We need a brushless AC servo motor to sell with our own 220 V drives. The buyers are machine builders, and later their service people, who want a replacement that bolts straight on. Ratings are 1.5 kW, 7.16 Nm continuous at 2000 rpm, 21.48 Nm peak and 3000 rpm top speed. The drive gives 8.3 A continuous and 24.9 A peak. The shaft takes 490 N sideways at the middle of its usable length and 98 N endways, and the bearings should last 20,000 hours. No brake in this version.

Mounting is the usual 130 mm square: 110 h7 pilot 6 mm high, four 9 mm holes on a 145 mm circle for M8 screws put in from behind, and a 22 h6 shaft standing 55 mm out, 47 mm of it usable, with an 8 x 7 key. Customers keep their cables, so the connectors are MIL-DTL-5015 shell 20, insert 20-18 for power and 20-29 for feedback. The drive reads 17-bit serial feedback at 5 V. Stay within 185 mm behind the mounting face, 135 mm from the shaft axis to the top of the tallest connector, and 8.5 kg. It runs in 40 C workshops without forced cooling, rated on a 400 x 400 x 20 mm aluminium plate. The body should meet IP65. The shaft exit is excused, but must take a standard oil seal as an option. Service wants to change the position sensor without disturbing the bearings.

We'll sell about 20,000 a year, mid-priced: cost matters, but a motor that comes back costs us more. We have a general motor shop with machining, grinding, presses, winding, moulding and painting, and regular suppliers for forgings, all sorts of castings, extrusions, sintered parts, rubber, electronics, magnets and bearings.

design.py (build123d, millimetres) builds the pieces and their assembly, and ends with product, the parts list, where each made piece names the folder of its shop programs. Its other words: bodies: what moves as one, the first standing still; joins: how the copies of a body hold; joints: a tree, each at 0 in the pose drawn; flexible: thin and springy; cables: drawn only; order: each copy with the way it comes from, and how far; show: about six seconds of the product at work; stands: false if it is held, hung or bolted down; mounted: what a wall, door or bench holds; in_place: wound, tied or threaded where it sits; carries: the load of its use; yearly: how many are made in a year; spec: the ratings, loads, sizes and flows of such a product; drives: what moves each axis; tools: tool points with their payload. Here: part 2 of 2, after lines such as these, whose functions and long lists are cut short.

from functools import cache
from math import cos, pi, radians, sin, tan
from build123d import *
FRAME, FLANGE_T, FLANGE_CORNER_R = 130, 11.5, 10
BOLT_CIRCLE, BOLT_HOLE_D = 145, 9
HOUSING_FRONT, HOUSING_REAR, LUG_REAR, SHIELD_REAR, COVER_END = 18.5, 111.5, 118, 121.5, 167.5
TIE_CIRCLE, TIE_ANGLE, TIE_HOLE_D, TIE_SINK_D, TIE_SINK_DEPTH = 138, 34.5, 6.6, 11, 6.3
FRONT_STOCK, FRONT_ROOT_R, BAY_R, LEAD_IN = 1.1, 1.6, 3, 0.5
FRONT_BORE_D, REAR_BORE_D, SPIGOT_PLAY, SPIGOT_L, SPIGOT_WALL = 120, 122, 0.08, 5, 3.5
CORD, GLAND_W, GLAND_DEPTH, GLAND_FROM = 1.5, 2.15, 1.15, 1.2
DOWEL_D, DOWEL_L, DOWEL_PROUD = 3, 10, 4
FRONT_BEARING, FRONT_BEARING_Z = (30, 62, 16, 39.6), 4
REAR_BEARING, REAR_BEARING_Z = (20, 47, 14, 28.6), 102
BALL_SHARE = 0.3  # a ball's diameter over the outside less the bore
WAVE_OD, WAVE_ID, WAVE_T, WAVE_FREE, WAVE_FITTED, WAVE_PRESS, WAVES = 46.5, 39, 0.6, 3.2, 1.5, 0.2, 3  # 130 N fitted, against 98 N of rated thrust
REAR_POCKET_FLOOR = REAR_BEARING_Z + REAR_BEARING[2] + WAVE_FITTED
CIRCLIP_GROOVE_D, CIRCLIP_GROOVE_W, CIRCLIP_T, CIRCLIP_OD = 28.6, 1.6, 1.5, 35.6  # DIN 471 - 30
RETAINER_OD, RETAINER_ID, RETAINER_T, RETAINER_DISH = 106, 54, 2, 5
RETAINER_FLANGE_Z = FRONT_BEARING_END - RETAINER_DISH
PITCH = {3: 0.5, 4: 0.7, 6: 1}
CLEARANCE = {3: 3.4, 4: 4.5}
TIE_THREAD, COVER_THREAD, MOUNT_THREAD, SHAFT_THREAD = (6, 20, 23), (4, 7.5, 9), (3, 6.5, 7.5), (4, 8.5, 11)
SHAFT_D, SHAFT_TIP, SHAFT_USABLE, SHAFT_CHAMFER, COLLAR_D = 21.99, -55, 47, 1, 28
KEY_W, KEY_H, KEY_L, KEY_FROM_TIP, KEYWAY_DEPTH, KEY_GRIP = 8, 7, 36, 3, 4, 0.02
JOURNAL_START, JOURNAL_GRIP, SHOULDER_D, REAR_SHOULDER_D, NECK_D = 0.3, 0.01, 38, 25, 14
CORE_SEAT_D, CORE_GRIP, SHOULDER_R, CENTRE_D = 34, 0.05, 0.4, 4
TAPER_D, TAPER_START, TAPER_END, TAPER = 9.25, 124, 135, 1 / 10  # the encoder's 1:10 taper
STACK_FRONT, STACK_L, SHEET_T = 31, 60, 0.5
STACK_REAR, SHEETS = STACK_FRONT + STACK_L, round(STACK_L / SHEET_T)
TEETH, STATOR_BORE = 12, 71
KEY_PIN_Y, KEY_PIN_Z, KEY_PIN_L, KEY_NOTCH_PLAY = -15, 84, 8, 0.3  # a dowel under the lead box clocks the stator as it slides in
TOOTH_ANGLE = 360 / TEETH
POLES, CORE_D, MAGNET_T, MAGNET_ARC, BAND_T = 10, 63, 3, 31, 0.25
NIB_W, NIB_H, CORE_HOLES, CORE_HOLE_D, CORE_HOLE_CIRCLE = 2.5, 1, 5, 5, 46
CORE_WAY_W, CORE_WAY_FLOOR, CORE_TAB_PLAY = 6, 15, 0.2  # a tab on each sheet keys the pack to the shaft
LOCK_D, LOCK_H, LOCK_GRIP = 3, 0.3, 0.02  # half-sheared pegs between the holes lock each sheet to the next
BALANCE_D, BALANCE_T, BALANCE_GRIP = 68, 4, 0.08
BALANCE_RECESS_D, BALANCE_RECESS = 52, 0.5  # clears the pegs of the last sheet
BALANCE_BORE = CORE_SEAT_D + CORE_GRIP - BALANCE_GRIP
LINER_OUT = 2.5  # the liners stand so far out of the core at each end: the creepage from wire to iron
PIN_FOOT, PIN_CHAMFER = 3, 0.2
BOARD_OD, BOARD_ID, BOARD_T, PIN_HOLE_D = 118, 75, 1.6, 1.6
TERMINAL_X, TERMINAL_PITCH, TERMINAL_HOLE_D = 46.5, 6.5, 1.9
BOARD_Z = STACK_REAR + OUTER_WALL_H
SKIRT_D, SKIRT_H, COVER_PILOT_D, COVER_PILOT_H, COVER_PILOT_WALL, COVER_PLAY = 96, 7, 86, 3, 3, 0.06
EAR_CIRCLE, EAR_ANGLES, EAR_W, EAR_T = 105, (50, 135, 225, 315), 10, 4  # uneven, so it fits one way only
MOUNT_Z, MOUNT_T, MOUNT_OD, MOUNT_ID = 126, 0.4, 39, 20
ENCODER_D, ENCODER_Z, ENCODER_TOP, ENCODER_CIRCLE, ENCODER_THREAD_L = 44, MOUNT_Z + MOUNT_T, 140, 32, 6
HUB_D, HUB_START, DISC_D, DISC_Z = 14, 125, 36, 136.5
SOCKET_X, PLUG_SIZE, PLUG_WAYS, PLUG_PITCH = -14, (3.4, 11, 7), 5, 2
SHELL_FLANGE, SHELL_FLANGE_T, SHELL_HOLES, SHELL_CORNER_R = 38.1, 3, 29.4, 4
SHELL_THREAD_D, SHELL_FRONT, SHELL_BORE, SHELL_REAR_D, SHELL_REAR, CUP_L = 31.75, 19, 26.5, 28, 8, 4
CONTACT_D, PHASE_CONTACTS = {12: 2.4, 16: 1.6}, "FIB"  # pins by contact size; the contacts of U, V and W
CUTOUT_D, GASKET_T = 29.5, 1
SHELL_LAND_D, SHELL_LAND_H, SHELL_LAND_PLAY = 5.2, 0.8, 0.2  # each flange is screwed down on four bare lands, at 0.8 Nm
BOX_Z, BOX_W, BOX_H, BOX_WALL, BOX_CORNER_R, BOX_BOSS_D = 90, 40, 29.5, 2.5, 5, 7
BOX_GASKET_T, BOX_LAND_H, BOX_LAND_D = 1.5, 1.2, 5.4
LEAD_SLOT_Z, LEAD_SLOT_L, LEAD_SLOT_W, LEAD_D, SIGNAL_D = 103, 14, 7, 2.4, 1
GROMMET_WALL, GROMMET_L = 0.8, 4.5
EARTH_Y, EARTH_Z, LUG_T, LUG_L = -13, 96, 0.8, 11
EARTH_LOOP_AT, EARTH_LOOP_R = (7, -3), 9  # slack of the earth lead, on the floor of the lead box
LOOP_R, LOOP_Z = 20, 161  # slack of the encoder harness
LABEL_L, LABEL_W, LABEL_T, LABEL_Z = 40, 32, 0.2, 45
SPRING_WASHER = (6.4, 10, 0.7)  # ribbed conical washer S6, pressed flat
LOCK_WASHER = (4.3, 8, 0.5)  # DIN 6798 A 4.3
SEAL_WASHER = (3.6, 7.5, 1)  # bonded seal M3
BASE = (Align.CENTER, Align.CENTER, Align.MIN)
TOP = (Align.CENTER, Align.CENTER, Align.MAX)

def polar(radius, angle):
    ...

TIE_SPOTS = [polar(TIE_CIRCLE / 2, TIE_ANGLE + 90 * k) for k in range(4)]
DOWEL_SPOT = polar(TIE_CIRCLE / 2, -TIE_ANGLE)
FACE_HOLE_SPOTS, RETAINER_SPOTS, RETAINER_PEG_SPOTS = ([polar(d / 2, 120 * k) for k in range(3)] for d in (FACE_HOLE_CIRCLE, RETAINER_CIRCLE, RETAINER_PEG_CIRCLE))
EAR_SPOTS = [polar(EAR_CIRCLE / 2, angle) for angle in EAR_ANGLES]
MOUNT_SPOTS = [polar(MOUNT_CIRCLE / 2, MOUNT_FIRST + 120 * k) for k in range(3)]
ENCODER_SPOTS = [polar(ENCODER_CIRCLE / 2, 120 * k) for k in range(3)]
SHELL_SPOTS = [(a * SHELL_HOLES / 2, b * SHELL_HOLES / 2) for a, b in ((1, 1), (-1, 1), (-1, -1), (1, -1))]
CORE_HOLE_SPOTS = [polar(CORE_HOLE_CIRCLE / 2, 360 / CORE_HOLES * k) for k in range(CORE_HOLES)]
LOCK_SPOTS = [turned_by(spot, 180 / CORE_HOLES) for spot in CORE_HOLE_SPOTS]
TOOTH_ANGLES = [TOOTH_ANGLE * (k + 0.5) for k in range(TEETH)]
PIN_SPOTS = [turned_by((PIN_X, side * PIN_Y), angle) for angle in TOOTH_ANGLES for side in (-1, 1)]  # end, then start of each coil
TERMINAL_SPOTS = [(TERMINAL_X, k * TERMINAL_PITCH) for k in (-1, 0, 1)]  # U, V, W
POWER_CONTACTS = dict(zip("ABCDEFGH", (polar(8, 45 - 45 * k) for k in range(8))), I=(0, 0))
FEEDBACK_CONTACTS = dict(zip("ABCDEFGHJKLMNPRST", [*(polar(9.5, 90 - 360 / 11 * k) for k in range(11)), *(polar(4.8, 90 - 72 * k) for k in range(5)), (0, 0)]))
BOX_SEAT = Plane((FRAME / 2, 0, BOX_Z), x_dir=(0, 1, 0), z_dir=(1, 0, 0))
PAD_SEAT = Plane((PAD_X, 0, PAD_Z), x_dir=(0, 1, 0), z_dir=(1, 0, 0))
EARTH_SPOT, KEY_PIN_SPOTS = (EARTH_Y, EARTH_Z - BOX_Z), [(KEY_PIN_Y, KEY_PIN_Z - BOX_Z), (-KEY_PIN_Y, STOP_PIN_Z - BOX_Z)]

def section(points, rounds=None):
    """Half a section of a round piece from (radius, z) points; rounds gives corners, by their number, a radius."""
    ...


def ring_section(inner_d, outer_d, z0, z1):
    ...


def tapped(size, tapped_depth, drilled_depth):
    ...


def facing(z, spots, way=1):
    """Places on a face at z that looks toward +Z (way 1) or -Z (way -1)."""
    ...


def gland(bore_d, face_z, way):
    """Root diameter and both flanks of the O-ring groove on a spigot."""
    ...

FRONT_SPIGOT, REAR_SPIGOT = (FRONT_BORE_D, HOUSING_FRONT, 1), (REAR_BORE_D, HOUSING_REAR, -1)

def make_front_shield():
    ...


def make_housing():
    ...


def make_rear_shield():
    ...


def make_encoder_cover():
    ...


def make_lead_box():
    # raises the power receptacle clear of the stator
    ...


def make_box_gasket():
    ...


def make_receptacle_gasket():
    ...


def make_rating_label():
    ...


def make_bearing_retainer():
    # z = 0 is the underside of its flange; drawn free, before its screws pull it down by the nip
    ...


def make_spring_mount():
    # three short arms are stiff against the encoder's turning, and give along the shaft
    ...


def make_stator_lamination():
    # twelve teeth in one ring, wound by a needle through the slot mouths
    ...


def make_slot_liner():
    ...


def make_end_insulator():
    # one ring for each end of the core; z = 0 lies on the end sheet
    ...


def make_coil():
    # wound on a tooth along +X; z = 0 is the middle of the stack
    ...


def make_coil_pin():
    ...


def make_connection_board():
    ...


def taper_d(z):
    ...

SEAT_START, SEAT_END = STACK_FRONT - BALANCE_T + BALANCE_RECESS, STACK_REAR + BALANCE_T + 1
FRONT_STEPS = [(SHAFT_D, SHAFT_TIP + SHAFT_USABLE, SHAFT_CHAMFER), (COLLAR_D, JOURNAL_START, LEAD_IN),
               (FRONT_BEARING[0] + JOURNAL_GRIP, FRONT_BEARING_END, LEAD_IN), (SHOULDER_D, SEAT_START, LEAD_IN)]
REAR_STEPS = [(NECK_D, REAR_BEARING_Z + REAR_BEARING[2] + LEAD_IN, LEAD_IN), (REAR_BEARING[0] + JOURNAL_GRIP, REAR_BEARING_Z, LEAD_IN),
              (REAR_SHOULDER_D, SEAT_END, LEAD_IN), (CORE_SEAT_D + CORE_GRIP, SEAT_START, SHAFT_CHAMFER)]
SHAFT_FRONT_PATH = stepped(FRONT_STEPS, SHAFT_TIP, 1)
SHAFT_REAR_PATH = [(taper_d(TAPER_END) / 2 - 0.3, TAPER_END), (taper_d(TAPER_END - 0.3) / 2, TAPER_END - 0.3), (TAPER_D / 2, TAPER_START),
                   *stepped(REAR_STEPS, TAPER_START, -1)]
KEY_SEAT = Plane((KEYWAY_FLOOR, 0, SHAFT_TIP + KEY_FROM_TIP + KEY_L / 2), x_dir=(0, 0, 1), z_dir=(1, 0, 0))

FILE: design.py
@cache
def make_shaft():
    outline = [(0, SHAFT_TIP), *SHAFT_FRONT_PATH, *reversed(SHAFT_REAR_PATH), (0, TAPER_END)]
    roots = [k for k, (r, z) in enumerate(outline) if any(abs(r - d / 2) + abs(z - end) < 1e-6 for d, end, _ in FRONT_STEPS[:-1] + REAR_STEPS)]
    with BuildPart() as shaft:
        revolve(section(outline, dict.fromkeys(roots, SHOULDER_R)), Axis.Z)
        revolve(ring_section(CIRCLIP_GROOVE_D, SHOULDER_D, FRONT_BEARING_Z - CIRCLIP_GROOVE_W, FRONT_BEARING_Z), Axis.Z, mode=Mode.SUBTRACT)
        # keyway
        with BuildSketch(KEY_SEAT):
            SlotOverall(KEY_L - KEY_GRIP, KEY_W - KEY_GRIP)
        extrude(amount=KEY_H, mode=Mode.SUBTRACT)
        # keyway for the rotor laminations, open to the rear
        with BuildSketch(Plane((CORE_WAY_FLOOR, 0, (STACK_FRONT + SEAT_END) / 2), x_dir=(0, 0, 1), z_dir=(1, 0, 0))):
            SlotCenterToCenter(SEAT_END - STACK_FRONT, CORE_WAY_W)
        extrude(amount=KEY_H, mode=Mode.SUBTRACT)
        # centre hole for grinding in the tip, thread for the encoder's screw in the other end
        with Locations((0, 0, SHAFT_TIP)):
            Cone(CENTRE_D / 2, 0, CENTRE_D / 2 / tan(radians(30)), align=BASE, mode=Mode.SUBTRACT)
        with Locations((0, 0, TAPER_END)):
            add(tapped(*SHAFT_THREAD), mode=Mode.SUBTRACT)
    return shaft.part


@cache
def make_rotor_lamination():
    with BuildPart() as lamination:
        with BuildSketch():
            Circle(CORE_D / 2)
            # nibs space the magnets
            with PolarLocations(CORE_D / 2, POLES, 180 / POLES):
                RectangleRounded(2 * NIB_H, NIB_W, 0.3)
            Circle(CORE_SEAT_D / 2, mode=Mode.SUBTRACT)
            with Locations((CORE_WAY_FLOOR + CORE_TAB_PLAY, 0)):
                RectangleRounded(CORE_WAY_W, CORE_WAY_W - CORE_TAB_PLAY, 0.3, align=(Align.MIN, Align.CENTER))
            with Locations(*CORE_HOLE_SPOTS):
                Circle(CORE_HOLE_D / 2, mode=Mode.SUBTRACT)
        extrude(amount=SHEET_T)
        # interlocks: the die presses each peg into the pit of the sheet before
        with Locations(*LOCK_SPOTS):
            Cylinder((LOCK_D + LOCK_GRIP) / 2, SHEET_T + LOCK_H, align=BASE)
            Cylinder(LOCK_D / 2, LOCK_H, align=BASE, mode=Mode.SUBTRACT)
    return lamination.part


@cache
def make_balance_ring():
    with BuildPart() as ring:
        revolve(ring_section(BALANCE_BORE, BALANCE_D, 0, BALANCE_T), Axis.Z)
        Cone(BALANCE_RECESS_D / 2 + BALANCE_RECESS, BALANCE_RECESS_D / 2, BALANCE_RECESS, align=BASE, mode=Mode.SUBTRACT)
        rims = ring.edges().filter_by(GeomType.CIRCLE).group_by(SortBy.RADIUS)
        chamfer(rims[0] + rims[-1], LEAD_IN)
    return ring.part


# ---------------------------------------------------------------- bought parts

@cache
def make_magnet():
    with BuildPart() as magnet:
        revolve(ring_section(CORE_D, CORE_D + 2 * MAGNET_T, 0, STACK_L), Axis.Z, MAGNET_ARC)
    return magnet.part


@cache
def make_ring(inner_d, outer_d, height):
    with BuildPart() as ring:
        revolve(ring_section(inner_d, outer_d, 0, height), Axis.Z)
    return ring.part


@cache
def make_key():
    with BuildPart() as key:  # DIN 6885 form A
        with BuildSketch():
            SlotOverall(KEY_L, KEY_W)
        extrude(amount=KEY_H)
        chamfer(key.edges().group_by(Axis.Z)[0] + key.edges().group_by(Axis.Z)[-1], 0.3)
    return key.part


def ball_track(bore, outside, width, play=0):
    with BuildSketch(Plane.XZ) as sketch:
        with Locations(((bore + outside) / 4, width / 2)):
            Circle(BALL_SHARE * (outside - bore) / 2 + play)
    return sketch.sketch


@cache
def make_inner_ring(bore, outside, width, shoulder):
    with BuildPart() as ring:
        revolve(ring_section(bore, shoulder, 0, width), Axis.Z)
        chamfer(ring.edges().filter_by(GeomType.CIRCLE).group_by(SortBy.RADIUS)[0], 0.6)
        revolve(ball_track(bore, outside, width, 0.03), Axis.Z, mode=Mode.SUBTRACT)
    return ring.part


@cache
def make_outer_ring(bore, outside, width, shoulder):
    # one solid with the track of its balls and both seals, which lie a little below the faces
    seal_d = outside - (shoulder - bore) * 0.9
    with BuildPart() as ring:
        revolve(ring_section(seal_d, outside, 0, width), Axis.Z)
        chamfer(ring.edges().filter_by(GeomType.CIRCLE).group_by(SortBy.RADIUS)[-1], 0.6)
        revolve(ring_section(shoulder + 0.2, seal_d, 0.4, width - 0.4), Axis.Z)
        revolve(ball_track(bore, outside, width), Axis.Z)
    return ring.part


@cache
def make_circlip():
    with BuildPart() as clip:
        with BuildSketch():
            Circle(CIRCLIP_OD / 2)
            with Locations((CIRCLIP_OD / 2 - 1, 0)):
                RectangleRounded(5, 11, 1.5)
                Rectangle(8, 2, mode=Mode.SUBTRACT)
                with GridLocations(0, 6.5, 1, 2):
                    Circle(1, mode=Mode.SUBTRACT)
            Circle(CIRCLIP_GROOVE_D / 2, mode=Mode.SUBTRACT)
        extrude(amount=CIRCLIP_T)
    return clip.part


@cache
def make_wave_washer():
    # drawn at its fitted height and a little into both its seats
    rise, steps = WAVE_FITTED + WAVE_PRESS - WAVE_T, 12 * WAVES
    rims = [Edge.make_spline([(*polar(d / 2, 360 * k / steps), rise / 2 * (1 - cos(2 * pi * WAVES * k / steps))) for k in range(steps)], periodic=True)
            for d in (WAVE_ID, WAVE_OD)]
    with BuildPart() as washer:
        extrude(Face.make_surface_from_curves(*rims), WAVE_T, dir=(0, 0, 1))
    return washer.part


@cache
def make_o_ring(bore):
    with BuildPart() as ring:
        Torus((bore + CORD) / 2, CORD / 2)
    return ring.part


SOCKET_HEADS = {3: (5.5, 2.5), 4: (7, 3), 6: (10, 5)}  # ISO 4762: head and key


@cache
def make_screw(size, length):
    head_d, key = SOCKET_HEADS[size]
    with BuildPart() as screw:
        Cylinder(head_d / 2, size, align=BASE)
        Cylinder(size / 2, length, align=TOP)
        rims = screw.edges().filter_by(GeomType.CIRCLE).sort_by(Axis.Z)
        chamfer([rims[0], rims[-1]], size / 10)
        with BuildSketch(Plane.XY.offset(size)):
            RegularPolygon(key / 2, 6, major_radius=False)
        extrude(amount=-0.55 * size, mode=Mode.SUBTRACT)
    return screw.part


@cache
def make_dowel(length=DOWEL_L):
    with BuildPart() as dowel:
        Cylinder(DOWEL_D / 2, length, align=BASE)
        chamfer(dowel.edges().filter_by(GeomType.CIRCLE), 0.3)
    return dowel.part


@cache
def make_encoder_body():
    # base with the hub's bearings and the LED, and the wall round the disc
    chamber = DISC_Z - 2
    with BuildPart() as body:
        revolve(section([(HUB_D / 2 + 0.05, ENCODER_Z), (ENCODER_D / 2 - 2, ENCODER_Z), (ENCODER_D / 2 - 2, ENCODER_Z + 1), (ENCODER_D / 2, ENCODER_Z + 1),
                         (ENCODER_D / 2, ENCODER_TOP), (ENCODER_D / 2 - 2, ENCODER_TOP), (ENCODER_D / 2 - 2, chamber), (HUB_D / 2 + 0.05, chamber)]), Axis.Z)
        with Locations((DISC_D / 2 - 3, 0, chamber)):
            Cylinder(2.3, 1.3, align=BASE)
        with Locations(*facing(ENCODER_Z, ENCODER_SPOTS, -1)):
            Cylinder(3 / 2, ENCODER_THREAD_L + 0.5, align=TOP, mode=Mode.SUBTRACT)
    return body.part


SOCKET_FLOOR = ENCODER_TOP + BOARD_T + 1


@cache
def make_encoder_board():
    # light sensor below; counter, line driver and the harness's socket above
    top = ENCODER_TOP + BOARD_T
    with BuildPart() as board:
        revolve(ring_section(10, ENCODER_D, ENCODER_TOP, top), Axis.Z)
        with Locations((DISC_D / 2 - 3, 0, ENCODER_TOP)):
            Box(5, 6, 1.5, align=TOP)
        with Locations((12, 0, top)):
            Box(9, 9, 1.4, align=BASE)
        with Locations((0, 13, top), (0, -13, top)):
            Box(5, 4, 1.6, align=BASE)
        with Locations((SOCKET_X, 0, top)):
            Box(PLUG_SIZE[0] + 2, PLUG_SIZE[1] + 2, 6, align=BASE)
        with Locations((SOCKET_X, 0, SOCKET_FLOOR)):
            add(make_encoder_plug(), mode=Mode.SUBTRACT)
    return board.part


@cache
def make_encoder_hub():
    # hub with the glass code disc; the M5 thread in its bore, which jacks it off the taper, is drawn plain
    floor = TAPER_END + 1
    with BuildPart() as hub:
        revolve(section([(taper_d(HUB_START) / 2, HUB_START), (HUB_D / 2, HUB_START), (HUB_D / 2, DISC_Z), (DISC_D / 2, DISC_Z), (DISC_D / 2, DISC_Z + 1),
                         (HUB_D / 2, DISC_Z + 1), (HUB_D / 2, ENCODER_TOP - 1), (4.5, ENCODER_TOP - 1), (4.5, ENCODER_TOP), (CLEARANCE[4] / 2, ENCODER_TOP),
                         (CLEARANCE[4] / 2, floor), (taper_d(floor) / 2, floor)]), Axis.Z)
    return hub.part


@cache
def make_encoder_plug():
    with BuildPart(mode=Mode.PRIVATE) as plug:  # keyed by its rib
        Box(*PLUG_SIZE, align=BASE)
        with Locations((PLUG_SIZE[0] / 2, 0)):
            Box(1, 2, PLUG_SIZE[2], align=BASE)
    return plug.part


def make_receptacle(contacts, heavy=""):
    # flange on z = 0, coupling thread 1 1/4-18 UNEF above, solder cups below; heavy names the contacts of size 12
    with BuildPart() as receptacle:
        with BuildSketch():
            RectangleRounded(SHELL_FLANGE, SHELL_FLANGE, SHELL_CORNER_R)
            with Locations(*SHELL_SPOTS):
                Circle(3.2 / 2, mode=Mode.SUBTRACT)
        extrude(amount=SHELL_FLANGE_T)
        Cylinder(SHELL_REAR_D / 2, SHELL_REAR, align=TOP)
        with BuildSketch(Plane.XY.offset(SHELL_FLANGE_T)):
            Circle(SHELL_THREAD_D / 2)
            Circle(SHELL_BORE / 2, mode=Mode.SUBTRACT)
            with Locations((0, SHELL_BORE / 2)):
                Rectangle(2.4, 2.4)
        extrude(amount=SHELL_FRONT)
        chamfer(receptacle.edges().filter_by(GeomType.CIRCLE).group_by(SortBy.RADIUS)[-1].sort_by(Axis.Z)[-1], 0.8)
        for letter, spot in contacts.items():
            pin_d = CONTACT_D[12 if letter in heavy else 16]
            with Locations((*spot, SHELL_FLANGE_T)):
                Cylinder(pin_d / 2, SHELL_FRONT - 6, align=BASE)
            with Locations((*spot, -SHELL_REAR)):
                Cylinder(pin_d / 2 + 0.4, CUP_L, align=TOP)
    return receptacle.part


@cache
def make_grommet():
    with BuildPart() as grommet:  # lines the slot for the phase leads
        for grown, height in ((2 * GROMMET_WALL, GROMMET_WALL), (0, -GROMMET_L)):
            with BuildSketch():
                SlotOverall(LEAD_SLOT_L + grown, LEAD_SLOT_W + grown)
                SlotOverall(LEAD_SLOT_L - 2 * GROMMET_WALL, LEAD_SLOT_W - 2 * GROMMET_WALL, mode=Mode.SUBTRACT)
            extrude(amount=height)
    return grommet.part


@cache
def make_earth_lug():
    with BuildPart() as lug:  # ring terminal M4
        with BuildSketch():
            Circle(4)
            Rectangle(LUG_L, 3, align=(Align.MAX, Align.CENTER))
            Circle(4.3 / 2, mode=Mode.SUBTRACT)
        extrude(amount=LUG_T)
        with BuildSketch(Plane.YZ.offset(-LUG_L)):
            with Locations((0, 2)):
                Circle(1.8)
        extrude(amount=5)
    return lug.part


# ---------------------------------------------------------------- places

MOTOR = Plane((0, 0, FRAME / 2), x_dir=(0, 1, 0), z_dir=(1, 0, 0)).location
FLIP = Rot(X=180)
BOX_PLACE, PAD_PLACE = MOTOR * BOX_SEAT.location, MOTOR * PAD_SEAT.location
POWER_PLACE = BOX_PLACE * Pos(Z=BOX_LAND_H + BOX_H + SHELL_LAND_H)
FEEDBACK_PLACE = PAD_PLACE * Pos(Z=SHELL_LAND_H)
EARTH_PLACE = BOX_PLACE * Pos(*EARTH_SPOT) * Rot(Z=180)
FRONT_O_RING, REAR_O_RING = (d - 2 * CORD for d in (FRONT_BORE_D, REAR_BORE_D))
MAGNET_D = CORE_D + 2 * MAGNET_T


def at(z, angle=0):
    return MOTOR * Pos(Z=z) * Rot(Z=angle)


def on(z, spots, way=1):
    return [MOTOR * place for place in facing(z, spots, way)]


if __name__ == "__main__":
    assembly = Compound(children=[
        MOTOR * make_housing(),  # Housing-1
        MOTOR * make_front_shield(),  # Front shield-1
        MOTOR * make_rear_shield(),  # Rear shield-1
        MOTOR * make_encoder_cover(),  # Encoder cover-1
        *[place * make_screw(6, 25) for place in on(TIE_SINK_DEPTH, TIE_SPOTS, -1)],  # Front screw
        *[place * make_screw(6, 25) for place in on(LUG_REAR + SPRING_WASHER[2], TIE_SPOTS)],  # Rear screw
        *[place * make_ring(*SPRING_WASHER) for place in on(LUG_REAR, TIE_SPOTS)],  # Spring washer
        *[place * make_screw(4, 10) for place in on(SHIELD_REAR + EAR_T, EAR_SPOTS)],  # Cover screw
        *[place * make_dowel() for place in on(HOUSING_FRONT - DOWEL_PROUD, [DOWEL_SPOT]) + on(HOUSING_REAR + DOWEL_PROUD, [DOWEL_SPOT], -1)],  # Dowel
        *[BOX_PLACE * place * make_dowel(KEY_PIN_L) for place in facing(-KEY_PIN_L, KEY_PIN_SPOTS)],  # Stator key pin
        at(sum(gland(*FRONT_SPIGOT)[1:]) / 2) * make_o_ring(FRONT_O_RING),  # Front O-ring-1
        at(sum(gland(*REAR_SPIGOT)[1:]) / 2) * make_o_ring(REAR_O_RING),  # Rear O-ring-1
        at(SHIELD_REAR + GLAND_DEPTH / 2) * make_o_ring(COVER_PILOT_D),  # Cover O-ring-1

        *[at(STACK_FRONT + k * SHEET_T) * make_stator_lamination() for k in range(SHEETS)],  # Stator lamination
        *[at(STACK_FRONT - LINER_OUT, k * TOOTH_ANGLE) * make_slot_liner() for k in range(TEETH)],  # Slot liner
        *[place * make_end_insulator() for place in (at(STACK_REAR), at(STACK_FRONT) * FLIP)],  # End insulator
        *[at(STACK_FRONT + STACK_L / 2, angle) * make_coil() for angle in TOOTH_ANGLES],  # Coil
        *[place * make_coil_pin() for place in on(STACK_REAR + PIN_FOOT, PIN_SPOTS)],  # Coil pin
        at(BOARD_Z) * make_connection_board(),  # Connection board-1

        MOTOR * make_shaft(),  # Shaft-1
        MOTOR * KEY_SEAT.location * make_key(),  # Key-1
        *[at(STACK_FRONT + k * SHEET_T) * make_rotor_lamination() for k in range(SHEETS)],  # Rotor lamination
        *[at(STACK_FRONT, 360 / POLES * k - MAGNET_ARC / 2) * make_magnet() for k in range(POLES)],  # Magnet
        at(STACK_FRONT) * make_ring(MAGNET_D, MAGNET_D + 2 * BAND_T, STACK_L),  # Magnet band-1
        *[at(z) * make_balance_ring() for z in (STACK_FRONT - BALANCE_T, STACK_REAR)],  # Balance ring

        at(FRONT_BEARING_Z) * make_inner_ring(*FRONT_BEARING),  # Front bearing inner ring-1
        at(FRONT_BEARING_Z) * make_outer_ring(*FRONT_BEARING),  # Front bearing outer ring-1
        at(FRONT_BEARING_Z - CIRCLIP_T) * make_circlip(),  # Circlip-1
        at(RETAINER_FLANGE_Z) * make_bearing_retainer(),  # Bearing retainer-1
        *[place * make_screw(4, 10) for place in on(RETAINER_FLANGE_Z + RETAINER_T, RETAINER_SPOTS)],  # Retainer screw
        at(REAR_BEARING_Z) * make_inner_ring(*REAR_BEARING),  # Rear bearing inner ring-1
        at(REAR_BEARING_Z) * make_outer_ring(*REAR_BEARING),  # Rear bearing outer ring-1
        at(REAR_POCKET_FLOOR - WAVE_FITTED - WAVE_PRESS / 2) * make_wave_washer(),  # Wave washer-1

        MOTOR * make_encoder_body(),  # Encoder body-1
        MOTOR * make_encoder_board(),  # Encoder board-1
        MOTOR * make_encoder_hub(),  # Encoder hub-1
        at(ENCODER_TOP) * make_screw(4, 12),  # Hub screw-1
        at(MOUNT_Z) * make_spring_mount(),  # Spring mount-1
        *[place * make_screw(3, 6) for place in on(MOUNT_Z, ENCODER_SPOTS, -1) + on(ENCODER_Z, MOUNT_SPOTS)],  # Mount screw
        MOTOR * Pos(SOCKET_X, 0, SOCKET_FLOOR) * make_encoder_plug(),  # Encoder plug-1

        BOX_PLACE * Pos(Z=(BOX_LAND_H - BOX_GASKET_T) / 2) * make_box_gasket(),  # Box gasket-1
        BOX_PLACE * Pos(Z=BOX_LAND_H) * make_lead_box(),  # Lead box-1
        *[place * Pos(Z=-(SHELL_LAND_H + GASKET_T) / 2) * make_receptacle_gasket() for place in (POWER_PLACE, FEEDBACK_PLACE)],  # Receptacle gasket
        POWER_PLACE * make_receptacle(POWER_CONTACTS, PHASE_CONTACTS),  # Power receptacle-1
        FEEDBACK_PLACE * make_receptacle(FEEDBACK_CONTACTS),  # Feedback receptacle-1
        *[seat * place * make_ring(*SEAL_WASHER) for seat in (POWER_PLACE, FEEDBACK_PLACE) for place in facing(SHELL_FLANGE_T, SHELL_SPOTS)],  # Sealing washer
        *[POWER_PLACE * place * make_screw(3, 40) for place in facing(SHELL_FLANGE_T + SEAL_WASHER[2], SHELL_SPOTS)],  # Box screw
        *[FEEDBACK_PLACE * place * make_screw(3, 10) for place in facing(SHELL_FLANGE_T + SEAL_WASHER[2], SHELL_SPOTS)],  # Receptacle screw
        BOX_PLACE * Pos(0, LEAD_SLOT_Z - BOX_Z) * make_grommet(),  # Lead grommet-1
        EARTH_PLACE * make_earth_lug(),  # Earth lug-1
        EARTH_PLACE * Pos(Z=LUG_T) * make_ring(*LOCK_WASHER),  # Earth lock washer-1
        EARTH_PLACE * Pos(Z=LUG_T + LOCK_WASHER[2]) * make_screw(4, 6),  # Earth screw-1
        BOX_PLACE * Pos(0, LABEL_Z - BOX_Z) * make_rating_label(),  # Rating label-1
    ])


# ---------------------------------------------------------------- product

def copies(name, first, last=None):
    return [f"{name}-{k}" for k in (range(first, last + 1) if last else range(1, first + 1))]


def point(x, y, z, place=MOTOR):
    return list((place * Pos(x, y, z)).position)


def put(names, way=None, travel=None):
    step = {"put": [names] if isinstance(names, str) else names}
    return {**step, "from": way, "travel": travel} if way else step


def made(folder, material, finish):
    return {"folder": folder, "material": material, "finish": finish}


def socket_screw(size, finish="blackened steel"):
    return {"bought": f"ISO4762 {size}", "finish": finish}


def cable(d, colour, *through):
    return {"d": d, "finish": f"{colour} plastic", "through": [["stator", spot, way] for spot, way in through]}


def cup(place, contacts, letter):
    return point(*contacts[letter], -SHELL_REAR - CUP_L, place)


def phase_lead(terminal, letter, colour):
    """From the board straight out through the grommet, and in one S-bend up to its cup."""
    across = terminal[1] / TERMINAL_PITCH * (LEAD_D + 0.4)
    start, end = Vector(point(FRAME / 2, across, LEAD_LEVEL)), Vector(cup(POWER_PLACE, POWER_CONTACTS, letter))
    chord = (end - start).normalized()
    return cable(LEAD_D, colour, (point(*terminal, LEAD_LEVEL), OUT), (point(FRONT_BORE_D / 2, across, LEAD_LEVEL), OUT), (list(start), OUT),
                 (list((start + end) / 2), list(chord * 2 * chord.Y - Vector(OUT))), (list(end), OUT))


def earth_lead():
    """From the lug in a loop to its cup, so that the lug is screwed down with the box held aside."""
    centre = BOX_PLACE * Pos(*EARTH_LOOP_AT)
    loop = [(point(*polar(EARTH_LOOP_R, angle), 2 + k, centre), [polar(1, angle - 90)[1], 0, polar(1, angle - 90)[0]]) for k, angle in enumerate((45, -15, -75))]
    return cable(LEAD_D, "#7fb000", (point(-LUG_L, 0, 2, EARTH_PLACE), [0, 0, 1]), *loop, (cup(POWER_PLACE, POWER_CONTACTS, "E"), OUT))


def harness_wire(place, letter, colour):
    """From the encoder's plug in a loop under the cover's end, so that the cover lifts far enough to pull the plug."""
    level = LOOP_Z + place * (SIGNAL_D + 0.1)
    loop = [(point(*polar(LOOP_R, angle), level), [0, *polar(1, angle + 90)]) for angle in (270, 0, 90)]
    return cable(SIGNAL_D, colour, (point(SOCKET_X, place * PLUG_PITCH, SOCKET_FLOOR + PLUG_SIZE[2]), REAR), *loop,
                 (point(-LOOP_R / 2, LOOP_R / 2, level - 4), [0, 0, -1]), (point(0, 0, level - 8), OUT), (cup(FEEDBACK_PLACE, FEEDBACK_CONTACTS, letter), OUT))


FRONT, REAR, OUT = [-1, 0, 0], [1, 0, 0], [0, 1, 0]
PAINT = "#1b1d1d paint"
ENCODER = "optical encoder, 17 bit serial, 5 V 0.2 A, 44 mm, 1:10 taper hub"
FRONT_BEARING_NAME = "ball bearing 6206-2RS 30 x 62 x 16"
STATOR_SHEETS, ROTOR_SHEETS = copies("Stator lamination", SHEETS), copies("Rotor lamination", SHEETS)
MAGNETS, COILS, PINS = copies("Magnet", POLES), copies("Coil", TEETH), copies("Coil pin", 2 * TEETH)
REAR_INSULATOR, FRONT_INSULATOR = copies("End insulator", 2)
LEAD_LEVEL = BOARD_Z + BOARD_T + LEAD_D / 2

product = {
    "name": "AC servo motor 1.5 kW, 130 mm frame",
    "yearly": 20000,
    "pieces": {
        "Housing": made("housing", "aluminium 6063-T6", PAINT),
        "Front shield": made("front_shield", "aluminium A356", PAINT),
        "Rear shield": made("rear_shield", "aluminium A380", PAINT),
        "Encoder cover": made("encoder_cover", "aluminium A380", PAINT),
        "Lead box": made("lead_box", "aluminium A380", PAINT),
        "Shaft": made("shaft", "steel C45", "steel"),
        # both cores are of one strip grade, bought fully annealed and with its C5 insulating coat
        "Stator lamination": made("stator_lamination", "electrical steel M400-50A", "steel"),
        "Rotor lamination": made("rotor_lamination", "electrical steel M400-50A", "steel"),
        "Balance ring": made("balance_ring", "aluminium 6061-T6", "aluminium"),
        "Slot liner": made("slot_liner", "PET", "white plastic"),
        "End insulator": made("end_insulator", "PBT-GF30 V0", "#e6dfc8 plastic"),
        "Coil pin": made("coil_pin", "brass C260", "tin"),
        "Connection board": made("connection_board", "FR4", "green plastic"),
        "Bearing retainer": made("bearing_retainer", "structural steel S355", "zinc steel"),
        "Spring mount": made("spring_mount", "stainless spring steel 301", "stainless steel"),
        "Box gasket": made("box_gasket", "rubber NBR", "black rubber"),
        "Receptacle gasket": made("receptacle_gasket", "rubber NBR", "black rubber"),
        "Rating label": made("rating_label", "PET", "#c8c8c8 plastic"),
        "Coil": {"bought": "enamelled copper wire 0.85 mm, class 180, 9.9 m wound to 56 turns", "material": "copper", "finish": "copper", "grams": 51},
        "Magnet": {"bought": "NdFeB arc magnet N38SH 60 x 18 x 3", "finish": "nickel", "grams": 24},
        "Magnet band": {"bought": "glass fibre and epoxy banding tape 0.25 mm", "finish": "#d9c27a plastic", "grams": 6},
        "Key": {"bought": "parallel key DIN 6885 A 8 x 7 x 36", "material": "steel C45", "finish": "steel", "grams": 15},
        "Front bearing inner ring": {"bought": FRONT_BEARING_NAME, "finish": "steel", "grams": 60},
        "Front bearing outer ring": {"bought": FRONT_BEARING_NAME, "finish": "steel", "grams": 140},
        "Rear bearing inner ring": {"bought": "BEARING 6204", "finish": "steel", "grams": 32},
        "Rear bearing outer ring": {"bought": "BEARING 6204", "finish": "steel", "grams": 74},

        "Circlip": {"bought": "circlip DIN 471 30 x 1.5", "material": "spring steel", "finish": "blackened steel", "grams": 4, "flexible": True},
        "Wave washer": {"bought": f"wave washer for a 47 mm bearing, {WAVE_OD} x {WAVE_ID} x {WAVE_T}, free height {WAVE_FREE}, 130 N at {WAVE_FITTED}",
                        "material": "spring steel", "finish": "blackened steel", "grams": 2.4, "flexible": True},
        "Encoder body": {"bought": ENCODER, "finish": "aluminium", "grams": 45,
                         "threads": [{"male": False, "d": 3, "pitch": PITCH[3], "from": [x, y, ENCODER_Z], "to": [x, y, ENCODER_Z + ENCODER_THREAD_L]} for x, y in ENCODER_SPOTS]},
        "Encoder board": {"bought": ENCODER, "finish": "green plastic", "grams": 8},
        "Encoder hub": {"bought": ENCODER, "finish": "stainless steel", "grams": 14},
        "Encoder plug": {"bought": "keyed crimp plug, 5 ways, 2 mm pitch", "material": "PA6", "finish": "white plastic", "grams": 0.5},
        "Power receptacle": {"bought": "receptacle MS3102A20-18P, 500 V, 3 contacts of 23 A and 6 of 13 A", "finish": "#5a5f45 paint", "grams": 42},
        "Feedback receptacle": {"bought": "receptacle MS3102A20-29P, 17 contacts", "finish": "#5a5f45 paint", "grams": 42},
        "Lead grommet": {"bought": "oval rubber grommet for a 14 x 7 slot", "material": "rubber NBR", "finish": "black rubber", "grams": 0.3},
        "Earth lug": {"bought": "ring terminal M4 for 1.5 mm2 earth wire", "material": "copper", "finish": "tin", "grams": 1},
        "Front O-ring": {"bought": f"ORING {FRONT_O_RING:g}x{CORD}", "material": "rubber NBR"},
        "Rear O-ring": {"bought": f"ORING {REAR_O_RING:g}x{CORD}", "material": "rubber NBR"},
        "Cover O-ring": {"bought": f"ORING {COVER_PILOT_D}x{CORD}", "material": "rubber NBR"},
        "Dowel": {"bought": f"ISO2338 {DOWEL_D}x{DOWEL_L}"},
        "Stator key pin": {"bought": f"ISO2338 {DOWEL_D}x{KEY_PIN_L}"},
        "Spring washer": {"bought": "ribbed conical spring washer S6, 6.4 x 10 x 0.7", "material": "spring steel", "finish": "blackened steel", "grams": 0.25},
        "Earth lock washer": {"bought": "serrated lock washer DIN 6798 A M4", "material": "spring steel", "finish": "zinc steel", "grams": 0.15},
        "Sealing washer": {"bought": "bonded sealing washer M3, 3.6 x 7.5 x 1", "material": "steel DC01", "finish": "zinc steel", "grams": 0.2},
        # the front, cover, retainer, hub, mount, box and receptacle screws go in with medium threadlocker, which the joins leave out
        "Front screw": socket_screw("M6x25"),
        "Rear screw": socket_screw("M6x25"),
        "Cover screw": socket_screw("M4x10"),
        "Retainer screw": socket_screw("M4x10", "stainless steel"),  # A2, which the magnets don't pull off the bit
        "Hub screw": socket_screw("M4x12"),
        "Mount screw": socket_screw("M3x6"),
        "Box screw": socket_screw("M3x40"),
        "Receptacle screw": socket_screw("M3x10"),
        "Earth screw": socket_screw("M4x6"),
    },
    "bodies": {
        "stator": ["Housing-1"],
        "rotor": ["Shaft-1", "Key-1", *ROTOR_SHEETS, *MAGNETS, "Magnet band-1", *copies("Balance ring", 2), "Front bearing inner ring-1",
                  "Rear bearing inner ring-1", "Circlip-1", "Encoder hub-1", "Hub screw-1"],
    },
    "joins": [
        # the stator stack is welded along its grooves and gripped by the shrunk housing
        *[[a, b, "weld"] for a, b in zip(STATOR_SHEETS, STATOR_SHEETS[1:])],
        *[[sheet, "Housing-1", "press"] for sheet in STATOR_SHEETS],
        [REAR_INSULATOR, STATOR_SHEETS[-1], "press"],
        [FRONT_INSULATOR, STATOR_SHEETS[0], "press"],
        # the impregnating varnish bonds insulators, liners and coils
        *[[coil, insulator, "glue"] for coil in COILS for insulator in (REAR_INSULATOR, FRONT_INSULATOR)],
        *[[liner, coil, "glue"] for liner, coil in zip(copies("Slot liner", TEETH), COILS)],
        # the pins are set in adhesive, since the glass-filled posts would craze round a tight one
        *[[pin, REAR_INSULATOR, "glue"] for pin in PINS],
        *[[pin, COILS[k // 2], "solder"] for k, pin in enumerate(PINS)],
        *[[pin, "Connection board-1", "solder"] for pin in PINS],
        # the rotor's sheets leave the die as one interlocked pack
        *[[a, b, "press"] for a, b in zip(ROTOR_SHEETS, ROTOR_SHEETS[1:])],
        *[[copy, "Shaft-1", "press"] for copy in (*ROTOR_SHEETS, *copies("Balance ring", 2), "Front bearing inner ring-1", "Rear bearing inner ring-1", "Key-1")],
        *[[magnet, sheet, "glue"] for magnet in MAGNETS for sheet in ROTOR_SHEETS[4::10]],
        *[["Magnet band-1", magnet, "glue"] for magnet in MAGNETS],
        *[[dowel, "Housing-1", "press"] for dowel in (*copies("Dowel", 2), *copies("Stator key pin", 2))],
        # the plug latches in its socket and is pulled with the cover off
        ["Encoder plug-1", "Encoder board-1", "press"],
        # the grommet is drawn at the size to which the slot squeezes it
        ["Lead grommet-1", "Housing-1", "press"],
        ["Rating label-1", "Housing-1", "glue"],
    ],
    "joints": [{"name": "shaft", "type": "hinge", "on": "stator", "moves": "rotor", "at": point(0, 0, FRONT_BEARING_Z + FRONT_BEARING[2] / 2), "axis": REAR}],
    "drives": [{"joint": "shaft", "by": ["Coil-1", "Magnet-1"], "rated": 7.16, "peak": 21.48, "speed": 18000, "brake": False}],
    "tools": [{"on": "Shaft-1", "at": point(0, 0, SHAFT_TIP + SHAFT_USABLE / 2), "payload_kg": 50}],
    # Rails, all from the servo drive in its cabinet, which holds the breaker, the overload trip and the stop circuit; the motor has no brake, fan or fuse:
    #   U, V, W   220 V class PWM, 8.3 A rated, 24.9 A peak: power receptacle F, I, B -> three leads of 1.5 mm2 -> connection board -> twelve coils in star
    #   earth     power receptacle E -> lead of 1.5 mm2 -> ring lug on its own screw in the housing
    #   +5 V      0.2 A: feedback receptacle S and R (0 V) -> harness -> keyed plug on the encoder board
    #   data      serial pair T+ and T-: encoder's line driver -> harness -> feedback receptacle A and B; shield on L
    "cables": [
        *[phase_lead(*words) for words in zip(TERMINAL_SPOTS, PHASE_CONTACTS, ("red", "white", "black"))],
        earth_lead(),
        *[harness_wire(k - PLUG_WAYS // 2, letter, colour) for k, (letter, colour) in enumerate(zip("RSLBA", ("black", "red", "grey", "purple", "blue")))],
    ],
    "order": [
        put("Housing-1"),
        put("Dowel-1", FRONT, 10),
        put("Dowel-2", REAR, 10),
        put("Stator key pin-1", OUT, 12),
        {"group": "wound stator", "steps": [
            put(STATOR_SHEETS[0]),
            *[put(sheet, REAR, 10) for sheet in STATOR_SHEETS[1:]],
            put(FRONT_INSULATOR, FRONT, 12),
            put(copies("Slot liner", TEETH), REAR, 70),
            put(REAR_INSULATOR, REAR, 12),
            put(PINS, REAR, 10),
            {"put": COILS, "in_place": "wound"},
            put("Connection board-1", REAR, 10)]},
        # into the hot housing, its notch along the key pin
        put("@wound stator", REAR, 95),
        put("Stator key pin-2", OUT, 12),
        # The receptacle comes with its four leads soldered on. The phases are pushed in through the grommet, and soldered to the board from the open rear.
        put("Lead grommet-1", OUT, 10),
        put("Earth lug-1", OUT, 10),
        put("Earth lock washer-1", OUT, 10),
        put("Earth screw-1", OUT, 10),
        put("Box gasket-1", OUT, 10),
        put("Lead box-1", OUT, 10),
        put("Receptacle gasket-1", OUT, 10),
        put("Power receptacle-1", OUT, 15),
        put(copies("Sealing washer", 4), OUT, 25),
        put(copies("Box screw", 4), OUT, 45),
        {"group": "rotor", "steps": [
            put("Shaft-1"),
            put("Balance ring-1", REAR, 110),  # warmed to 200 C, it drops freely down the core's seat
            {"group": "rotor pack", "steps": [put(ROTOR_SHEETS[0]), *[put(sheet, REAR, 5) for sheet in ROTOR_SHEETS[1:]]]},
            put("@rotor pack", REAR, 105),
            put(MAGNETS, REAR, 105),
            put("Balance ring-2", REAR, 45),
            {"put": ["Magnet band-1"], "in_place": "wound"},
            put("Bearing retainer-1", FRONT, 80),
            put(["Front bearing inner ring-1", "Front bearing outer ring-1"], FRONT, 80),
            put("Circlip-1", FRONT, 60),
            put(["Rear bearing inner ring-1", "Rear bearing outer ring-1"], REAR, 35),
            {"group": "front end", "steps": [put("Front shield-1"), put("Front O-ring-1", REAR, 10)]},
            put("@front end", FRONT, 80),
            put(copies("Retainer screw", 3), REAR, 90)]},
        put("@rotor", FRONT, 120),
        put(copies("Front screw", 4), FRONT, 35),
        {"group": "rear end", "steps": [put("Rear shield-1"), put("Rear O-ring-1", FRONT, 12), put("Wave washer-1", FRONT, 20)]},
        put("@rear end", REAR, 40),
        put(copies("Spring washer", 4), REAR, 10),
        put(copies("Rear screw", 4), REAR, 30),
        {"group": "encoder", "steps": [
            put(["Encoder body-1", "Encoder board-1", "Encoder hub-1"]),
            put("Spring mount-1", FRONT, 10),
            put(copies("Mount screw", 3), FRONT, 10)]},
        put("@encoder", REAR, 20),
        put("Hub screw-1", REAR, 20),
        put(copies("Mount screw", 4, 6), REAR, 25),
        put("Encoder plug-1", REAR, 10),
        put("Cover O-ring-1", REAR, 30),
        {"group": "cover", "steps": [
            put("Encoder cover-1"),
            put("Receptacle gasket-2", OUT, 10),
            put("Feedback receptacle-1", OUT, 15),
            put(copies("Sealing washer", 5, 8), OUT, 25),
            put(copies("Receptacle screw", 4), OUT, 15)]},
        put("@cover", REAR, 35),
        put(copies("Cover screw", 4), REAR, 55),
        put("Key-1", OUT, 10),
        put("Rating label-1", OUT, 5),
    ],
    "show": [{"move": {"shaft": 90}, "seconds": 0.8}, {"move": {"shaft": 270}, "seconds": 1}, {"move": {"shaft": 0}, "seconds": 1.2},
             {"move": {"shaft": 1440}, "seconds": 3, "steady": True}],
    "stands": False,
    "mounted": ["Front shield-1"],
    "carries": [{"on": ["Shaft-1"], "newtons": 490}],
    "spec": {
        "grams": 7500,
        "size": [COVER_END - SHAFT_TIP, None, FRAME],
        "volts": 220,
        "watts": 1500,
        "mates": [["Front shield-1", f"PCD {BOLT_CIRCLE}"]],
        "loads": [{"on": "Shaft-1", "newtons": 490, "way": [0, 0, -1], "at": point(0, 0, SHAFT_TIP + SHAFT_USABLE / 2)},
                  {"on": "Shaft-1", "newtons": 98, "way": REAR, "at": point(0, 0, SHAFT_TIP)},
                  {"joint": "shaft", "newton_metres": 21.48}],
    },
}
